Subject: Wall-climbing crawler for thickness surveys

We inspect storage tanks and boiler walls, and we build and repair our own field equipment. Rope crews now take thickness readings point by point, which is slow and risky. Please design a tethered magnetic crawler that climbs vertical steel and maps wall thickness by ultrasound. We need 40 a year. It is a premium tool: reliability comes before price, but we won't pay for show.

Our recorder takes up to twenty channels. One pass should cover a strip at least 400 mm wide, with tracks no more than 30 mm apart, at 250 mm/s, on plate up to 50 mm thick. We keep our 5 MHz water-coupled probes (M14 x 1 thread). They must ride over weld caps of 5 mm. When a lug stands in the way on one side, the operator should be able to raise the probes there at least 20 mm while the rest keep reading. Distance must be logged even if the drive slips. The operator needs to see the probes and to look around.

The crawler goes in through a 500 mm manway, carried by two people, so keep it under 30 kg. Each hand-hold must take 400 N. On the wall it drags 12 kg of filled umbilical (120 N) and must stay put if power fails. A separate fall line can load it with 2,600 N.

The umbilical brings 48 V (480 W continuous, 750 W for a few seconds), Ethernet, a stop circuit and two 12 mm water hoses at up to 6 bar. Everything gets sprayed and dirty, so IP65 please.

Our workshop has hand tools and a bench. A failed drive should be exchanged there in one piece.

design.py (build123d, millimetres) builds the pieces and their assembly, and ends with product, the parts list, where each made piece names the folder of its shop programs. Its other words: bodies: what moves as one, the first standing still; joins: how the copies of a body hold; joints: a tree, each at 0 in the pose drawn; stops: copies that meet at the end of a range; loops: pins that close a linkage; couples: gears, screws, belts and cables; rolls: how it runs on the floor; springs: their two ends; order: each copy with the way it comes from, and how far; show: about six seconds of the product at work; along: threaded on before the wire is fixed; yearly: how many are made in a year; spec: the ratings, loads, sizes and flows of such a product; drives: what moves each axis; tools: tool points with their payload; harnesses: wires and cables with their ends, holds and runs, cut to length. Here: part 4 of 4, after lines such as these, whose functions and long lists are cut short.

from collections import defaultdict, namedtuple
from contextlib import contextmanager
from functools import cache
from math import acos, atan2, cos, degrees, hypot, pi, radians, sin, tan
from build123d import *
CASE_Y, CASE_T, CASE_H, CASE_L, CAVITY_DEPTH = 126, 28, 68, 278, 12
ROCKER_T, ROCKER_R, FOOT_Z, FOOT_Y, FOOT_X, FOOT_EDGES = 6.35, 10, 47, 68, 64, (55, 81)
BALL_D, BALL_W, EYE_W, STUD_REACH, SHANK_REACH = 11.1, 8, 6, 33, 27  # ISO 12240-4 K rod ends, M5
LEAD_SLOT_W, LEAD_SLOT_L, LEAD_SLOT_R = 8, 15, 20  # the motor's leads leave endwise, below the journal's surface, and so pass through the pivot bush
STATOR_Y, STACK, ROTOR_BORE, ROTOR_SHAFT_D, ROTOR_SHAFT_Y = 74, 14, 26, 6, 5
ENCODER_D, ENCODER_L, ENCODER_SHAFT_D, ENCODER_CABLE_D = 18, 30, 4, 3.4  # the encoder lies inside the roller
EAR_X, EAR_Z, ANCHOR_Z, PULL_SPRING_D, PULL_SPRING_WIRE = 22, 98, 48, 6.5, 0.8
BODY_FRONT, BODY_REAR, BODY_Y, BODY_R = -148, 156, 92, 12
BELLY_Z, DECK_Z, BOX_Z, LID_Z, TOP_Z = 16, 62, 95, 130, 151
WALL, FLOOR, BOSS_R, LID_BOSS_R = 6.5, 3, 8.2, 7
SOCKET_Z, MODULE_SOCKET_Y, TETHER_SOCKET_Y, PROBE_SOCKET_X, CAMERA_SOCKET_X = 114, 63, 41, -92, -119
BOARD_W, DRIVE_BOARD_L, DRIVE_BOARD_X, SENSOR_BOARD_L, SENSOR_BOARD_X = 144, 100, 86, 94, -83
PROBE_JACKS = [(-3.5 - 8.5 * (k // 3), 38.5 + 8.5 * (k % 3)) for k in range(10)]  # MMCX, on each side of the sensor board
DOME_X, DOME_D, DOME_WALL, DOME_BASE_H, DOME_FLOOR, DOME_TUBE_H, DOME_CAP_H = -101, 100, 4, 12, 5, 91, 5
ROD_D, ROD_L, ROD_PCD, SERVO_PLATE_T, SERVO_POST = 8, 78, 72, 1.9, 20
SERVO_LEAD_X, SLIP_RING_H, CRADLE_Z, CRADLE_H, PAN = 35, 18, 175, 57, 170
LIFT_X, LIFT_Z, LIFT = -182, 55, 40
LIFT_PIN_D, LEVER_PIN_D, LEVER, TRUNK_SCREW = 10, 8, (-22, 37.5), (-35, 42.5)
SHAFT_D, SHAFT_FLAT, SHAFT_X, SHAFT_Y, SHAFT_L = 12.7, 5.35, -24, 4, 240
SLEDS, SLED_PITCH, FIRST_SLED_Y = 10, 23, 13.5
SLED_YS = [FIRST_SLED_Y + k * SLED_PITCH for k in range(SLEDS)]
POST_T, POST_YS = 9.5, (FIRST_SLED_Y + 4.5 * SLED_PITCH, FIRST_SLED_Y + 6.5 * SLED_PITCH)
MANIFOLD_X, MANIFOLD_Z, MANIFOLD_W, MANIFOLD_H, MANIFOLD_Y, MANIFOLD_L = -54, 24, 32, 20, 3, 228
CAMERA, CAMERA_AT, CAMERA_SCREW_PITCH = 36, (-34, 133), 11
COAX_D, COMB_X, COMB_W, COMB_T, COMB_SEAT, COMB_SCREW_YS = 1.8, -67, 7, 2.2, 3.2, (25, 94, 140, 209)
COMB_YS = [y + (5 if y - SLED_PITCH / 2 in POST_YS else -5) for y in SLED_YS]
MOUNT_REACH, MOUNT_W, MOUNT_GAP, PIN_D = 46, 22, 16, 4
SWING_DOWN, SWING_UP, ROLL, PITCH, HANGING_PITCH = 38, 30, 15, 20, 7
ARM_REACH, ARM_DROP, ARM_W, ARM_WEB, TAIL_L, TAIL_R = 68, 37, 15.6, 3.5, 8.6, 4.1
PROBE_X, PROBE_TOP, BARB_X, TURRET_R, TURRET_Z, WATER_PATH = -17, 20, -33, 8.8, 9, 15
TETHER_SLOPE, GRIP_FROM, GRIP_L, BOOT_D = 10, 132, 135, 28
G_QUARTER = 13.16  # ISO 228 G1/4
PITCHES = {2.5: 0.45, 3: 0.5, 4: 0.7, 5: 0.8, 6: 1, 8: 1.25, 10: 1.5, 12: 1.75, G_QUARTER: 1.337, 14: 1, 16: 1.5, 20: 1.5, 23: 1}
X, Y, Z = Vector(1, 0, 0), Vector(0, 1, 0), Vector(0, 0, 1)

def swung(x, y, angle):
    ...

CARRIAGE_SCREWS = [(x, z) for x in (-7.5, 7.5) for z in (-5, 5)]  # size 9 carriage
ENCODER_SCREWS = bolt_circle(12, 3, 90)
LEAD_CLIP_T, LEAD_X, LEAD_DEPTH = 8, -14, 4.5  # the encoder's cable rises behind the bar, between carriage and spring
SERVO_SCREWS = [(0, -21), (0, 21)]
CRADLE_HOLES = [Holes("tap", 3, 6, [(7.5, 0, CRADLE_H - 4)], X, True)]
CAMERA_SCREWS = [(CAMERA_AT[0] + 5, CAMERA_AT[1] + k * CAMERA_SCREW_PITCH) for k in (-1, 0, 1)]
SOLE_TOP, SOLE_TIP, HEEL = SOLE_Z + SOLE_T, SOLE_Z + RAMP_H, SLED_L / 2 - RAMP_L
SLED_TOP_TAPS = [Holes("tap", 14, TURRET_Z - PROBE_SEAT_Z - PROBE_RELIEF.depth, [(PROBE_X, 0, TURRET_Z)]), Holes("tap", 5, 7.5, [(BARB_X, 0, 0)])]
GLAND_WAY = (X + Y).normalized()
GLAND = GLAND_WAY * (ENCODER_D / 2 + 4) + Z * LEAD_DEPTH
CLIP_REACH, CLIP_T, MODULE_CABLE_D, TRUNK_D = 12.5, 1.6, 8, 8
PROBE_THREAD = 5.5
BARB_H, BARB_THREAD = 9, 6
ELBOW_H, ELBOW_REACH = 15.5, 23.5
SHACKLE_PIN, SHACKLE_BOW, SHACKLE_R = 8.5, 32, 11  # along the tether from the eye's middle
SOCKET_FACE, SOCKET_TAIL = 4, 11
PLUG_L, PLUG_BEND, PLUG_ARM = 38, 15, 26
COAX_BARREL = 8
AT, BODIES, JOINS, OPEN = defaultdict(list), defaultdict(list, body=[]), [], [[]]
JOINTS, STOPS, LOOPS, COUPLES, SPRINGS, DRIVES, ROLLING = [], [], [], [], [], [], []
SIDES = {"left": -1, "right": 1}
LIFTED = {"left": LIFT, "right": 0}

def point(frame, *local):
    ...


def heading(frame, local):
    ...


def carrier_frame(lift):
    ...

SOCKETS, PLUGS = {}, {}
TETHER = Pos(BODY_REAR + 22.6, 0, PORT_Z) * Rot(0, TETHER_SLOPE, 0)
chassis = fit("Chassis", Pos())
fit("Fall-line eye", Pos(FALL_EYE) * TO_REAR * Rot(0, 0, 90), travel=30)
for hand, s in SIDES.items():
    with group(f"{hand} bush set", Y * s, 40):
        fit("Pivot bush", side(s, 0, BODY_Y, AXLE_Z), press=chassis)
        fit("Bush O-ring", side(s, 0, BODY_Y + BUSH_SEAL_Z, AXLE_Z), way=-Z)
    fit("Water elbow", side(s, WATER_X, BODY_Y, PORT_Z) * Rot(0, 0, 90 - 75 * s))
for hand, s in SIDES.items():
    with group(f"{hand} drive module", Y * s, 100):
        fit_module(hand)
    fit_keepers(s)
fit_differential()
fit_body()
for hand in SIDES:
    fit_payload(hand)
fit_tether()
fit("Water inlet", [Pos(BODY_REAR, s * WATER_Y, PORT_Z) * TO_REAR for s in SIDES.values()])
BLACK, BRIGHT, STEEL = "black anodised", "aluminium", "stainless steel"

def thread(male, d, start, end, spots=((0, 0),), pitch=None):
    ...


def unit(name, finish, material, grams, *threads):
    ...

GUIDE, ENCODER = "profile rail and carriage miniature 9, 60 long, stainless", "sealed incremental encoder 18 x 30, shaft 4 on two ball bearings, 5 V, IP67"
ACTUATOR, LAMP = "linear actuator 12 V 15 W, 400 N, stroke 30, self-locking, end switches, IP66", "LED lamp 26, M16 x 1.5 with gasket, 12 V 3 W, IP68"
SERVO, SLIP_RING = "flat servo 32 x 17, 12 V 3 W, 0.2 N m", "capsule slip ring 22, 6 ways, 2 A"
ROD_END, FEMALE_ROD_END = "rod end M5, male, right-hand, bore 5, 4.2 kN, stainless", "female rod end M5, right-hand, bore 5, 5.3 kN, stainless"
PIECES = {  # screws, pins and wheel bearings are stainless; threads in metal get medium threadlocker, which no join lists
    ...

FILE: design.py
    "Odometer rail": unit(GUIDE, "steel", "steel", 20), "Odometer carriage": unit(GUIDE, "steel", "steel", 16, thread(False, 3, 10, 6.8, CARRIAGE_SCREWS)),
    "Odometer encoder": unit(ENCODER, BRIGHT, "aluminium", 22, thread(False, 2.5, 0, 5.5, ENCODER_SCREWS)), "Odometer shaft": unit(ENCODER, STEEL, STEEL, 4),
    "Lift actuator": unit(ACTUATOR, BLACK, "aluminium", 190), "Lift actuator rod": unit(ACTUATOR, STEEL, STEEL, 35),
    "Module cable clip": unit(f"rubber-lined P-clip {MODULE_CABLE_D} x 12", "black rubber", STEEL, 5), "Probe lead clip": unit(f"rubber-lined P-clip {TRUNK_D} x 12", "black rubber", STEEL, 5),
    "Stalk camera": unit("sealed camera 36 x 36 x 36 with ring light, 12 V 3 W", "#55565a paint", "aluminium", 70,
                         thread(False, 3, 5, -5, [(x - CAMERA_AT[0], y - CAMERA_AT[1]) for x, y in CAMERA_SCREWS])),
    "Probe": unit("ultrasonic immersion probe 5 MHz, M14 x 1", STEEL, STEEL, 12, thread(True, 14, TURRET_Z, TURRET_Z - PROBE_THREAD)),
    **{name: unit("barb fitting M5, coated thread, for tube 4 x 2.5", "brass", "brass", 2, thread(True, 5, 0, -BARB_THREAD)) for name in ("Sled barb", "Manifold barb")},
    "Screw plug": unit("short screw plug G1/4 x 5, hexagon socket, coated thread", "brass", "brass", 6, thread(True, G_QUARTER, 0, -5)),
    "Manifold inlet": unit("push-in fitting G1/4 for tube 8", "nickel", "brass", 18, thread(True, G_QUARTER, 0, -7)),
    "Water inlet": unit("push-in fitting G1/4 for tube 12", "nickel", "brass", 32, thread(True, G_QUARTER, 0, -7)),
    "Water elbow": unit("push-in swivel elbow G1/4 for tube 8", "black plastic", "brass", 20, thread(True, G_QUARTER, 0, -7)),
    "Tether eye": unit("eye bolt DIN 580 M10, A4", STEEL, STEEL, 110, thread(True, 10, 0, -17)),
    "Fall-line eye": unit("eye bolt DIN580 M12, 340 kg, stainless A2", STEEL, STEEL, 163, thread(True, 12, 0, -20.5)),
    "Lower rod end": unit(ROD_END, STEEL, STEEL, 9.2, thread(True, 5, -13, -STUD_REACH)), "Lower rod end ball": unit(ROD_END, "chrome", STEEL, 3.8),
    "Upper rod end": unit(FEMALE_ROD_END, STEEL, STEEL, 12.2, thread(False, 5, -SHANK_REACH, 11 - SHANK_REACH)), "Upper rod end ball": unit(FEMALE_ROD_END, "chrome", STEEL, 3.8),
    "Balance bush": unit("flanged bronze bush 10 x 12 x 9, PTFE-lined", "bronze", "bronze", 3.2),
    "Shackle": unit("D shackle 7, A4", STEEL, STEEL, 40, [{"male": False, "d": 8, "pitch": 1.25, "from": [SHACKLE_PIN, SHACKLE_R - 4, 0], "to": [SHACKLE_PIN, SHACKLE_R + 4, 0]}]),
    "Shackle pin": unit("shackle screw pin M8 x 30, A4", STEEL, STEEL, 15, thread(True, 8, -2 * SHACKLE_R, -2 * SHACKLE_R - 8)),
    "Mesh grip": unit("wire mesh cable grip 25 to 30, single eye", STEEL, STEEL, 45),
    "Umbilical boot": unit("moulded breakout of the umbilical, 28 x 135", "black rubber", "TPU", 70),
    "Dust cap": unit("dust cap 28", "black plastic", "TPU", 6), "Lanyard": {**unit("nylon cord 2.4 with a loop", "white plastic", "PA6", 1), "flexible": True},
    "Panel socket": unit("M12 panel socket with leads, M16 x 1.5 with gasket, IP67", "nickel", "brass", 14, thread(True, 16, 0, -SOCKET_TAIL), thread(False, 12, SOCKET_FACE, SOCKET_FACE - 8, pitch=1)),
    "Straight plug": unit("M12 plug, straight, IP67", "black plastic", "TPU", 16, thread(True, 12, 0, -7, pitch=1)),
    "Elbow plug": unit("M12 plug, angled, IP67, field-wireable", "black plastic", "TPU", 16, thread(True, 12, 0, -7, pitch=1)),
    "Coax socket": unit("M23 panel socket, ten 50 ohm coaxial contacts for 500 V, with leads, M20 x 1.5 with gasket, IP68", "nickel", "brass", 34,
                        thread(True, 20, 0, -SOCKET_TAIL), thread(True, 23, SOCKET_FACE, SOCKET_FACE + COAX_BARREL)),
    "Coax plug": unit("M23 plug, angled, ten 50 ohm coaxial contacts for 500 V, potted and overmoulded, IP68", "black plastic", "TPU", 28, thread(False, 23, 0.5, COAX_BARREL)),
    "Lamp": unit(LAMP, BRIGHT, "aluminium", 20, thread(True, 16, 0, -SOCKET_TAIL)), "Lamp lens": unit(LAMP, "white plastic", "PC", 2),
    "Pan servo": unit(SERVO, BRIGHT, "aluminium", 35, thread(False, 3, 0, 5, SERVO_SCREWS)), "Pan servo shaft": unit(SERVO, "steel", "steel", 5),
    "Slip ring": unit(SLIP_RING, "black plastic", "PC", 10), "Slip ring rotor": unit(SLIP_RING, "black plastic", "PC", 3),
    "Pan camera": unit("board camera 26 x 20 with M12 lens, 12 V 1 W", BRIGHT, "aluminium", 14, thread(False, 3, 0, 6, [(-10, 0), (10, 0)])),

    "Servo post": unit("male-female hexagon standoff M4 x 20 + 8", "nickel", "brass", 7, thread(True, 4, 0, -8), thread(False, 4, SERVO_POST, SERVO_POST - 9)),
    "Can O-ring": {"bought": "ORING 53.5x1.5"}, "Gearhead O-ring": {"bought": "ORING 50x1.5"}, "Probe O-ring": {"bought": "ORING 10x1.5"},
    "Cylinder foot O-ring": {"bought": "ORING 88x1.5"}, "Cylinder O-ring": {"bought": "ORING 90x2"},
    "Gear case seal": unit("O-ring cord 1.5, NBR 70, spliced", "black rubber", "rubber NBR", 1.5),
    "Well seal": unit("O-ring 120 x 2, NBR 70", "black rubber", "rubber NBR", 1.5), "Lid seal": unit("O-ring cord 2, NBR 70, spliced", "black rubber", "rubber NBR", 4),
    "Shoulder screw 10x10": unit("shoulder screw 10 x 10, M8, ISO 7379, A2", STEEL, STEEL, 19, thread(True, 8, 0, -13)),
    "Sealing screw M4x10": unit("countersunk sealing screw M4 x 10, O-ring under the head, A2", STEEL, STEEL, 1.3, thread(True, 4, -2.5, -10)),
    "Pivot sleeve": unit("round spacer M6 x 30, bore 6.4, outside 12, A2", STEEL, STEEL, 19), "Pivot washer": unit("large washer ISO7093 M6, 18 x 1.6, A2", STEEL, STEEL, 2.8),
    "Idler pin": unit("hardened dowel pin ISO 8734 10 x 22, 60 HRC, ground", "bright steel", "bearing steel 100Cr6", 13.4),
    "Grooved pin": unit("centre-grooved pin ISO 8742 4 x 22, A2", STEEL, STEEL, 2.1),
    **{f"Spring pin 4x{length}": unit(f"slotted spring pin ISO 8752 4 x {length}, A2", STEEL, STEEL, round(0.06 * length, 1)) for length in (16, 24)},
    **{f"Clevis pin {d}": unit(f"clevis pin {d} x 58 with a clip groove, A2", STEEL, STEEL, grams) for d, grams in ((LEVER_PIN_D, 26), (LIFT_PIN_D, 44))},
    "Bush O-ring": {"bought": "ORING 58x1.5"}, "Screw O-ring": {"bought": "ORING 6x1.5"},
}
for name, tapped in (("Sled top", SLED_TOP_TAPS), ("Camera cradle", CRADLE_HOLES)):
    PIECES[name]["threads"] = [{"male": False, "d": h.d, "pitch": PITCHES[h.d], "from": list(at), "to": list(Vector(at) - h.up * h.depth)} for h in tapped for at in h.at]

# ======== Wiring
# Rails:  48 V, 15 A fuse   from the isolated ground supply (750 W, with a chopper for the descent) to drive board J1: 9.7 A at rated torque, 15.5 A for seconds;
#                           if that feed is lost on a descent, the board's own chopper U9, Q4 holds the bus at 53 V while the controller stops
#         12 V, 5 A         drive board U1: 3.3 A while driving, 4.8 A with both lifts, which the controller runs only while parked
#         AUX12             that rail behind resettable fuses: 0.5 A for the rear lamp; 1.5 A for front lamp, cameras and pan servo
#         5 V, 3 A          drive board U2: drive logic, and 3.3 V from U3 for the controller; sensor board U3: processor, pulser, multiplexers
#         AUX5              the drive board's 5 V behind 0.5 A: Hall sensors, encoders, odometers
# Stop:   the ground station's button opens a loop of two tether cores on J12; relay K1 falls, and cuts the brakes' feed and both drives' ENABLE, whatever the controller does
# Loads:  drive motors, 4.4 A, 7.3 A peak   servo drives A1, A2 (10 A)   J4, J5, motor leads with the Hall sensors
#         brakes, 0.5 A                     K1, then switches Q2, Q3     J6, J7, brake leads
#         motor encoders                    inputs of A1, A2             J8, J9, encoder leads
#         lift actuators, 1.25 A            bridges U6, U7               J2, J3, module cables, which also bring the odometers to U4
#         lamps, 0.25 A                     Q1 of each board             drive J11, sensor J7
#         twenty probes, 100 V pulses       multiplexers U1, U2          sensor J11 to J30, coaxial all the way
#         cameras, pan servo                processor A1                 sensor J5, J6, J9 (through the slip ring), J8
HARNESSES = []
COLOURS = ["brown", "blue", "white", "green", "pink", "yellow", "orange", "grey", "red", "violet"]


def place_of(copy):
    name, number = copy.rsplit("-", 1)
    return AT[name][int(number) - 1]


def end(copy, by, at, out, **more):
    """A cable's end on a copy, in the copy's own frame."""
    return {"on": copy, "by": by, "at": point(place_of(copy), *at), "out": heading(place_of(copy), out), **more}


def socket_end(port):
    return end(SOCKETS[port], "lead", (0, 0, -SOCKET_TAIL), -Z, pitch=0.9)


def plug_end(port, by):
    plug = end(PLUGS[port], by, (PLUG_ARM, 0, PLUG_BEND), X) if " " in port else end(PLUGS[port], by, (0, 0, PLUG_L), Z)
    return {**plug, "on": SOCKETS[port], "drawn": PLUGS[port], "keyed": "by the shell's coding"}


def clip_hold(copy, d):
    return {"by": copy, "at": point(place_of(copy), 0, CLIP_REACH, d / 2 + 2.3), "along": heading(place_of(copy), X)}


def pigtail(name, board, ref, far, via, wires, after="Lamp lens-2", **holds):
    """A unit's own leads, with a plug for a board. wires: net, size and colour, amps, from pin 1 on."""
    HARNESSES.append({"name": name, "after": after, "ends": {"unit": far, "board": {"board": f"{board} board-1", "ref": ref, "keyed": "by a printed sleeve"}}, "holds": holds, "runs": [["unit", *via, "board"]],
                      "wires": [[net, f"unit.{n}", f"board.{n}", wire, amps] for n, (net, wire, amps) in enumerate(wires, 1)]})


def hose(name, size, d, colour, start, via, finish, **holds):
    HARNESSES.append({"name": name, "ends": {"a": start, "b": finish}, "holds": holds, "runs": [["a", *via, "b"]],
                      "cables": [{"kind": f"{colour} PU hose {size}", "d": d, "from": "a", "to": "b"}]})


def signals(*nets):
    return [(net, f"AWG28 {colour} PTFE", 0.02) for net, colour in zip(nets, COLOURS)]


def feed(rail, amps, back="GND", size=26):
    return [(rail, f"AWG{size} red PTFE", amps), (back, f"AWG{size} black PTFE", amps)]


def wire_side(hand):
    s, h, n, title = SIDES[hand], hand[0].upper() + "_", list(SIDES).index(hand) + 1, hand.title()
    frame = carrier_frame(LIFTED[hand])
    supply = feed("AUX5", 0.05, size=28)
    phases = [(h + p, f"AWG20 {colour} silicone", 4.4) for p, colour in zip("UVW", ("yellow", "red", "blue"))]
    pigtail(f"{title} motor", "Drive", f"J{3 + n}", end(f"Motor windings-{n}", "lead", (0, LEAD_SLOT_R + 2.5, STACK + 4), Z, pitch=0.6, row=list(X)),
            [135, [0, s * 40, 84], [2, s * 48, 115], [24, s * 48, 141]], [*signals(*[f"{h}HALL{k}" for k in (1, 2, 3)]), supply[0], *phases, supply[1]])
    pigtail(f"{title} brake", "Drive", f"J{5 + n}", end(f"Brake coil-{n}", "lead", (0, 23, 15), Y), [105, [4, s * 24, 115], [24, s * 28, 134]], feed("BRAKE12", 0.5, h + "BRAKE", 22))
    pigtail(f"{title} motor encoder", "Drive", f"J{7 + n}", end(f"Motor encoder-{n}", "lead", (0, 15, 4), Y), [110, [4, s * 11, 113], [24, s * 15, 132]], [*supply, *signals(h + "ENC_A", h + "ENC_B")])
    lift = [(h + "LIFT_A", "AWG24 orange PTFE", 1.25), (h + "LIFT_B", "AWG24 violet PTFE", 1.25)]
    pigtail(f"{title} module socket", "Drive", f"J{1 + n}", socket_end(f"{hand} module"), [60, [128, s * 63, 123], [114, s * 63, 131]], [*lift, *supply, *signals(h + "ODO_A", h + "ODO_B")])
    pigtail(f"{title} camera socket", "Sensor", f"J{4 + n}", socket_end(f"{hand} camera"), [50, [-119, s * 68, 121], [-117, s * 56, 129]], [*feed("AUX12", 0.25), *signals(h + "VIDEO_P", h + "VIDEO_N")])
    jacks = {f"J{n * SLEDS + k}": spot for k, spot in enumerate(PROBE_JACKS, 1)}
    HARNESSES.append({
        "name": f"{title} probe socket", "after": "Lamp lens-2",
        "ends": {"socket": socket_end(f"{hand} probes"), **{ref: {"board": "Sensor board-1", "ref": ref, "keyed": "by a printed sleeve"} for ref in jacks}},
        "runs": [["socket", round(hypot(x - PROBE_SOCKET_X + SENSOR_BOARD_X, 72 - y)) + 43, [PROBE_SOCKET_X, s * 71, 128], [SENSOR_BOARD_X + x, s * (y + 9), 140], ref] for ref, (x, y) in jacks.items()],
        "cables": [{"kind": "grey coax 1.13", "d": 1.13, "from": "socket", "to": ref} for ref in jacks]})

    cores = [(net, colour, amps) for (net, _, amps), colour in zip([*lift, *supply, *signals(h + "ODO_A", h + "ODO_B")], COLOURS)]
    strand = lambda first, last: [[net, str(first + k), str(k), colour, amps] for k, (net, colour, amps) in enumerate(cores[first:last], 1)]
    clip, bar = clip_hold(f"Module cable clip-{n}", MODULE_CABLE_D), place_of(f"Odometer bar-{n}")
    HARNESSES.append({  # the units' own leads are threaded and spliced in a potted fork to one round jacket, on which the plug is wired last and seals
        "name": f"{title} module cable",
        "ends": {"plug": {**plug_end(f"{hand} module", "M12 8"), "fitted_in_place": True}, "fork": {"by": "splice", "at": [24, *clip["at"][1:]], "along": list(-X), "body": f"{hand} module"},
                 "lift": end(f"Lift actuator-{n}", "lead", (9, 0, 16), X), "odometer": end(f"Odometer encoder-{n}", "lead", GLAND, GLAND_WAY)},
        "holds": {"clip": clip, "bar": {"by": f"Odometer lead clip-{n}", "at": point(bar, LEAD_X, EAR_Z, -LEAD_DEPTH), "along": list(Z)}},
        "runs": [["plug", 166, [160, s * 100, 152], [115, s * 122, 143], "clip", 26, "fork"], ["fork", 80, "lift"],
                 ["fork", 122, [-4, s * 155, 116], point(bar, LEAD_X + 2, 121, -26), "bar", 75, point(bar, LEAD_X - 1, 45, -LEAD_DEPTH), "odometer"]],
        "cables": [{"kind": "6x0.34 flex cable", "d": MODULE_CABLE_D - 0.5, "from": "plug", "to": "fork", "cores": strand(0, 6)},
                   {"kind": "2x0.34 flex cable", "d": 3.6, "from": "fork", "to": "lift", "cores": strand(0, 2)},
                   {"kind": "4x0.14 flex cable", "d": ENCODER_CABLE_D, "from": "fork", "to": "odometer", "cores": strand(2, 6)}]})
    HARNESSES.append({
        "name": f"{title} camera cable",
        "ends": {"plug": plug_end(f"{hand} camera", "M12 4"), "camera": end(f"Stalk camera-{n}", "lead", (-10, 0, -CAMERA / 2 - 6), -Z)},
        "runs": [["plug", 220, *{"left": [[-175, -90, 160], [-205, -75, 190], [-221, -110, 193]], "right": [[-190, 100, 158], [-255, 88, 160], [-296, 110, 138]]}[hand], "camera"]],
        "cables": [{"kind": "4x0.14 flex cable, twisted pairs", "d": 3.6, "from": "plug", "to": "camera",
                    "cores": [[net, str(k + 1), str(k + 1), COLOURS[k], 0.25] for k, net in enumerate(("AUX12", "GND", h + "VIDEO_P", h + "VIDEO_N"))]}]})

    leads = {"name": f"{title} probe leads", "ends": {"plug": plug_end(f"{hand} probes", "M23 10")}, "holds": {"clip": clip_hold(f"Probe lead clip-{n}", TRUNK_D)}, "cables": [],
             "runs": [{"via": ["plug", 134, *{"left": [[-122, -116, 156], [-144, -116, 164], [-150, -110, 124]], "right": [[-142, 116, 152], [-182, 110, 122]]}[hand], "clip"], "cover": "braid"}]}
    for k, y in enumerate(SLED_YS):
        number = n * SLEDS - k
        probe, barb = end(f"Probe-{number}", "lead", (0, 0, PROBE_TOP), Z), end(f"Sled barb-{number}", "fitting", (0, 0, BARB_H), Z)
        leads["ends"][f"probe{k + 1}"] = probe  # the lead unscrews at a Microdot plug, which is drawn with the probe
        lane, comb_z = COMB_YS[k], MANIFOLD_Z + MANIFOLD_H / 2 + COMB_SEAT
        aside = lane - abs(leads["holds"]["clip"]["at"][1])
        over_posts = [point(frame, -48, s * (lane - aside * share), 53) for share in (0.25, 0.5, 0.75) if abs(aside) > 15]
        leads["holds"][f"comb{k + 1}"] = {"by": f"Lead comb-{n}", "at": point(frame, COMB_X, s * lane, comb_z), "along": heading(frame, X)}
        leads["runs"] += [[f"probe{k + 1}", 147 if k in (6, 7) else 155, point(place_of(probe["on"]), 8, s * (lane - y), 58), point(frame, -105, s * lane, 42), f"comb{k + 1}"],  # shorter under the camera
                          [f"comb{k + 1}", round(hypot(aside, 12)) + 25 + 7 * (lane > y), *over_posts, "clip"]]
        leads["cables"].append({"kind": "black coax RG178", "d": 1.8, "from": f"probe{k + 1}", "to": "plug"})
        hose(f"{title} sled tube {k + 1}", "4x2.5", 4, "black", end(f"Manifold barb-{(n - 1) * SLEDS + k + 1}", "fitting", (0, 0, BARB_H), Z), [160, point(frame, -112, s * y, 32), point(place_of(barb["on"]), 8, s * (y - lane) / 2, 62)], barb)
    HARNESSES.append(leads)
    hose(f"{title} payload hose", "8x6", 8, "black", end(f"Water elbow-{n}", "fitting", (ELBOW_REACH, 0, ELBOW_H), X), [118, [60, s * 112, 93], "tie", 215, [-55, s * 108, 80], [-120, s * 100, 56]],
         end(f"Manifold inlet-{n}", "fitting", (0, 0, 21), Z), tie={"tie": f"Rocker plate-{n}", "at": [0, s * (CASE_Y - ROCKER_T - 4.25), 93], "along": list(X)})


for hand in SIDES:
    wire_side(hand)
ETHERNET = [("ETH_TXP", "yellow"), ("ETH_RXP", "white"), ("ETH_TXN", "orange"), ("ETH_RXN", "blue")]  # M12 D-coded, IEC 61076-2-101: the pairs lie on pins 1, 3 and 2, 4
POWER = [("VIN", "brown", 10), ("STOP", "white", 0.02), ("GND", "blue", 10), ("AUX12", "black", 0.02)]  # M12 L-coded, IEC 61076-2-111: 63 V, 16 A
pin_to_pin = lambda cores: [[net, str(n), str(n), *rest] for n, (net, *rest) in enumerate(cores, 1)]
PAN_VIDEO = [*feed("AUX12", 0.1, size=28), *signals("PAN_VIDEO_P", "PAN_VIDEO_N")]
pigtail("Front lamp", "Sensor", "J7", end("Lamp-1", "lead", (0, 0, -SOCKET_TAIL), -Z), [45, [-118, -6, 127]], feed("AUX12", 0.25, "FRONT_LAMP"))
pigtail("Rear lamp", "Drive", "J11", end("Lamp-2", "lead", (0, 0, -SOCKET_TAIL), -Z), [50, [121, 0, 127]], feed("AUX12", 0.25, "REAR_LAMP"))
pigtail("Pan servo", "Sensor", "J8", end("Pan servo-1", "lead", (16, 0, 9), X), [105, [DOME_X + SERVO_LEAD_X, 0, 228], "foot", 110, [-54, 6, 136], [-30, 14, 134], [-22, -12, 138]],
        [*feed("AUX12", 0.25), *signals("PAN")], "Servo post-1", foot={"by": "glue", "on": "Cylinder base-1", "at": [DOME_X + SERVO_LEAD_X + 4, 0, TOP_Z + 3], "along": list(Z)})
pigtail("Slip ring", "Sensor", "J9", end("Slip ring-1", "lead", (0, 0, 0), -Z), [110, [-96, 3, 134], [-84, 22, 130], [-105, 32, 136]], PAN_VIDEO, "Servo post-1")
HARNESSES += [
    {"name": "Power socket", "after": "Lamp lens-2",
     "ends": {"socket": {**socket_end("power"), "pitch": 3}, "inlet": {"board": "Drive board-1", "ref": "J1"}, "loop": {"board": "Drive board-1", "ref": "J12", "keyed": "by a printed sleeve"}},
     "runs": [["socket", 65, [127, -41, 126], [115, -41, 138], "inlet"], ["socket", 50, [134, -45, 124], [130, -50, 131], "loop"]],
     "wires": [["VIN", "socket.1", "inlet.2", "AWG16 red silicone", 10], ["GND", "socket.3", "inlet.1", "AWG16 black silicone", 10],
               ["AUX12", "socket.4", "loop.1", "AWG24 orange PTFE", 0.02], ["STOP", "socket.2", "loop.2", "AWG24 white PTFE", 0.02]]},
    {"name": "Data socket", "after": "Lamp lens-2", "ends": {"socket": socket_end("data"), "board": {"board": "Sensor board-1", "ref": "J2", "keyed": "by a printed sleeve"}},
     "holds": {"wall": {"by": "tape", "on": "Electronics box-1", "at": [40, BODY_Y - WALL - 1.9, 124], "along": list(X)}},
     "runs": [["socket", 125, [110, 46, 126], [75, 70, 126], "wall", 110, [-20, 66, 136], "board"]],
     "cables": [{"kind": "4x0.14 flex cable, two twisted pairs", "d": 3.4, "from": "socket", "to": "board",
                 "cores": [[net, str(n), pin, colour, 0.02] for n, ((net, colour), pin) in enumerate(zip(ETHERNET, "1324"), 1)]}]},
    {"name": "Pan camera", "after": "Servo post-1", "ends": {"ring": end("Slip ring rotor-1", "lead", (0, 0, SLIP_RING_H + 6), Z), "camera": end("Pan camera-1", "PicoBlade 4", (0, 0, 0), -Z, row=list(Y))},
     "runs": [["ring", 35, "camera"]], "wires": [[net, f"ring.{n}", f"camera.{n}", wire, amps] for n, (net, wire, amps) in enumerate(PAN_VIDEO, 1)]},
    {"name": "Board link", "after": "Lamp lens-2", "ends": {"drive": {"board": "Drive board-1", "ref": "J10"}, "sensor": {"board": "Sensor board-1", "ref": "J1"}},
     "runs": [["drive", 105, [0, 0, 132], "sensor"]],
     "wires": [[net, f"drive.{n}", f"sensor.{n}", wire, amps] for n, (net, wire, amps) in
               enumerate([("+12V", "AWG22 red", 1.8), ("GND", "AWG22 black", 1.8), *signals("STATUS", "COMMAND")], 1)]},
]


def breakout(x, y, rise=0):
    return end("Umbilical boot-1", "mould", (x, y, 0), -Z.rotate(Axis.Y, rise))


def across_grip(back, turn, d):
    """A lead bound across the grip with self-fusing tape, so far behind the boot's face and so far round it."""
    return {"by": "tape", "on": "Mesh grip-1", "at": point(TETHER, GRIP_FROM + back, *swung((BOOT_D + d) / 2 + 1.2, 0, turn)), "along": list(Y)}


def water_inlet(n):
    return end(f"Water inlet-{n}", "fitting", (0, 0, 26), Z)


# Each lead and hose lies in a flat loop, is taped across the grip, and bows from there to its port. With the umbilical hanging square to the far side
# the bows need 240 (data), 267 (power), 261 and 282 mm (hoses), bends included, and are cut longer: the eye takes all the pull.
HARNESSES += [
    {"name": "Umbilical", "ends": {"ground": {"by": "open", "at": [800, -110, 11.5], "out": [-0.8, 0.6, 0]}, "boot": end("Umbilical boot-1", "mould", (0, 0, GRIP_L), Z)},
     "runs": [["ground", 385, [680, -35, 11.5], [573, -3, 14], "boot"]], "cables": [{"kind": "green umbilical cable, 2 x 2.5, a stop pair, Cat5e and a water line that forks in the boot", "d": 21, "from": "ground", "to": "boot", "amps": 10}]},
    {"name": "Power lead", "ends": {"boot": breakout(-7, 5), "plug": plug_end("power", "M12 power")}, "holds": {"tape": across_grip(24, 90, 14)},
     "runs": [{"via": ["boot", 360, [268, 8, 74], [222, 32, 92], [208, 80, 94], [245, 122, 90], [310, 96, 84], "tape", 275, [322, -60, 84], [285, -95, 98], [250, -60, 110], "plug"], "cover": "conduit 10"}],
     "cables": [{"kind": "4x1.5 flex cable", "d": 8, "from": "boot", "to": "plug", "cores": pin_to_pin(POWER)}]},
    {"name": "Data lead", "ends": {"boot": breakout(10, -3), "plug": plug_end("data", "M12 4")}, "holds": {"tape": across_grip(8, 90, 5)},
     "runs": [["boot", 240, [270, -10, 44], [240, -45, 48], [265, -80, 56], [305, -55, 68], "tape", 250, [310, 55, 96], [275, 88, 112], [242, 58, 114], "plug"]],
     "cables": [{"kind": "black 4x0.14 Cat5e cable, two twisted pairs", "d": 5, "from": "boot", "to": "plug", "cores": pin_to_pin([(*core, 0.02) for core in ETHERNET])}]},
]
hose("Left supply hose", "12x9", 12, "blue", breakout(4, 6), [400, [266, 20, 58], [232, 66, 62], [262, 122, 66], [325, 118, 68], [354, 60, 68],
                                                              "tape", 275, [342, -55, 76], [295, -85, 82], [240, -52, 80]], water_inlet(1), tape=across_grip(44, 90, 12))
hose("Right supply hose", "12x9", 12, "blue", breakout(0, -7, 5), [420, [268, -22, 62], [244, -70, 62], [275, -128, 54], [340, -128, 38], [366, -65, 26],
                                                                   "tape", 295, [352, 58, 26], [300, 88, 38], [240, 50, 70]], water_inlet(2), tape=across_grip(60, 270, 12))


def arms(hand, word, angle):
    return {f"{hand} {word} {k + 1}": angle for k in range(SLEDS)}


def water(bore, start, finish):
    """A passage between two points, each given on a copy."""
    return {"of": "water", "bar": 6, "bore": bore, "in": point(place_of(start[0]), *start[1:]), "out": point(place_of(finish[0]), *finish[1:])}


product = {
    "name": "Magnetic-wheel ultrasonic inspection crawler",
    "yearly": 40,
    "pieces": PIECES,
    "bodies": dict(BODIES),
    "joins": JOINS,
    "joints": JOINTS,
    "stops": STOPS,
    "loops": LOOPS,
    "couples": COUPLES,
    "springs": SPRINGS,
    "drives": DRIVES,
    "rolls": {"along": [-1, 0, 0], "wheels": ROLLING},  # it also climbs steel walls, each wheel pulling about 900 N, and steers by skidding
    "harnesses": HARNESSES,
    "order": OPEN[0],
    "show": [
        {"move": {"left lift": -LIFT, **arms("left", "swing", SWING_DOWN), **arms("left", "pitch", HANGING_PITCH)}, "light": True, "seconds": 1.5},
        {"move": {"roll": 300, "pan": 170}, "seconds": 2},
        {"move": {"left lift": 0, **arms("left", "swing", 0), **arms("left", "pitch", 0), "right lift": LIFT, **arms("right", "swing", -SWING_DOWN), **arms("right", "pitch", -HANGING_PITCH)}, "seconds": 1.5},
        {"move": {"roll": 0, "pan": -60}, "seconds": 1.5},
    ],
    "tools": [{"on": f"Carrier shaft-{n}", "at": point(carrier_frame(LIFTED[hand]), SHAFT_X - MOUNT_REACH - ARM_REACH, SIDES[hand] * POST_YS[0]), "payload_kg": 5.5}
              for n, hand in enumerate(SIDES, 1)],
    "spec": {
        "grams": 24000,
        "volts": 48, "watts": 480, "ip": 65,
        "flows": [water(4, ("Water inlet-2", 0, 0, 24), ("Water elbow-2", ELBOW_REACH - 2, 0, ELBOW_H)), water(1.5, ("Manifold inlet-2", 0, 0, 19), ("Manifold barb-20", 0, 0, BARB_H - 2)),
                  water(1.5, ("Sled barb-20", 0, 0, BARB_H - 2), ("Water cone-20", 0, 0, SOLE_TOP))],
        "loads": [{"on": "Tether eye-1", "newtons": 120, "way": [1, 0, 0]}, {"on": "Fall-line eye-1", "newtons": 2600, "way": [1, 0, 0]},  # a fall through 0.5 m of slack
                  {"on": "Handle-1", "newtons": 400, "way": [0, 0, 1]}, {"in": "Manifold-1", "bar": 6}],
    },
}
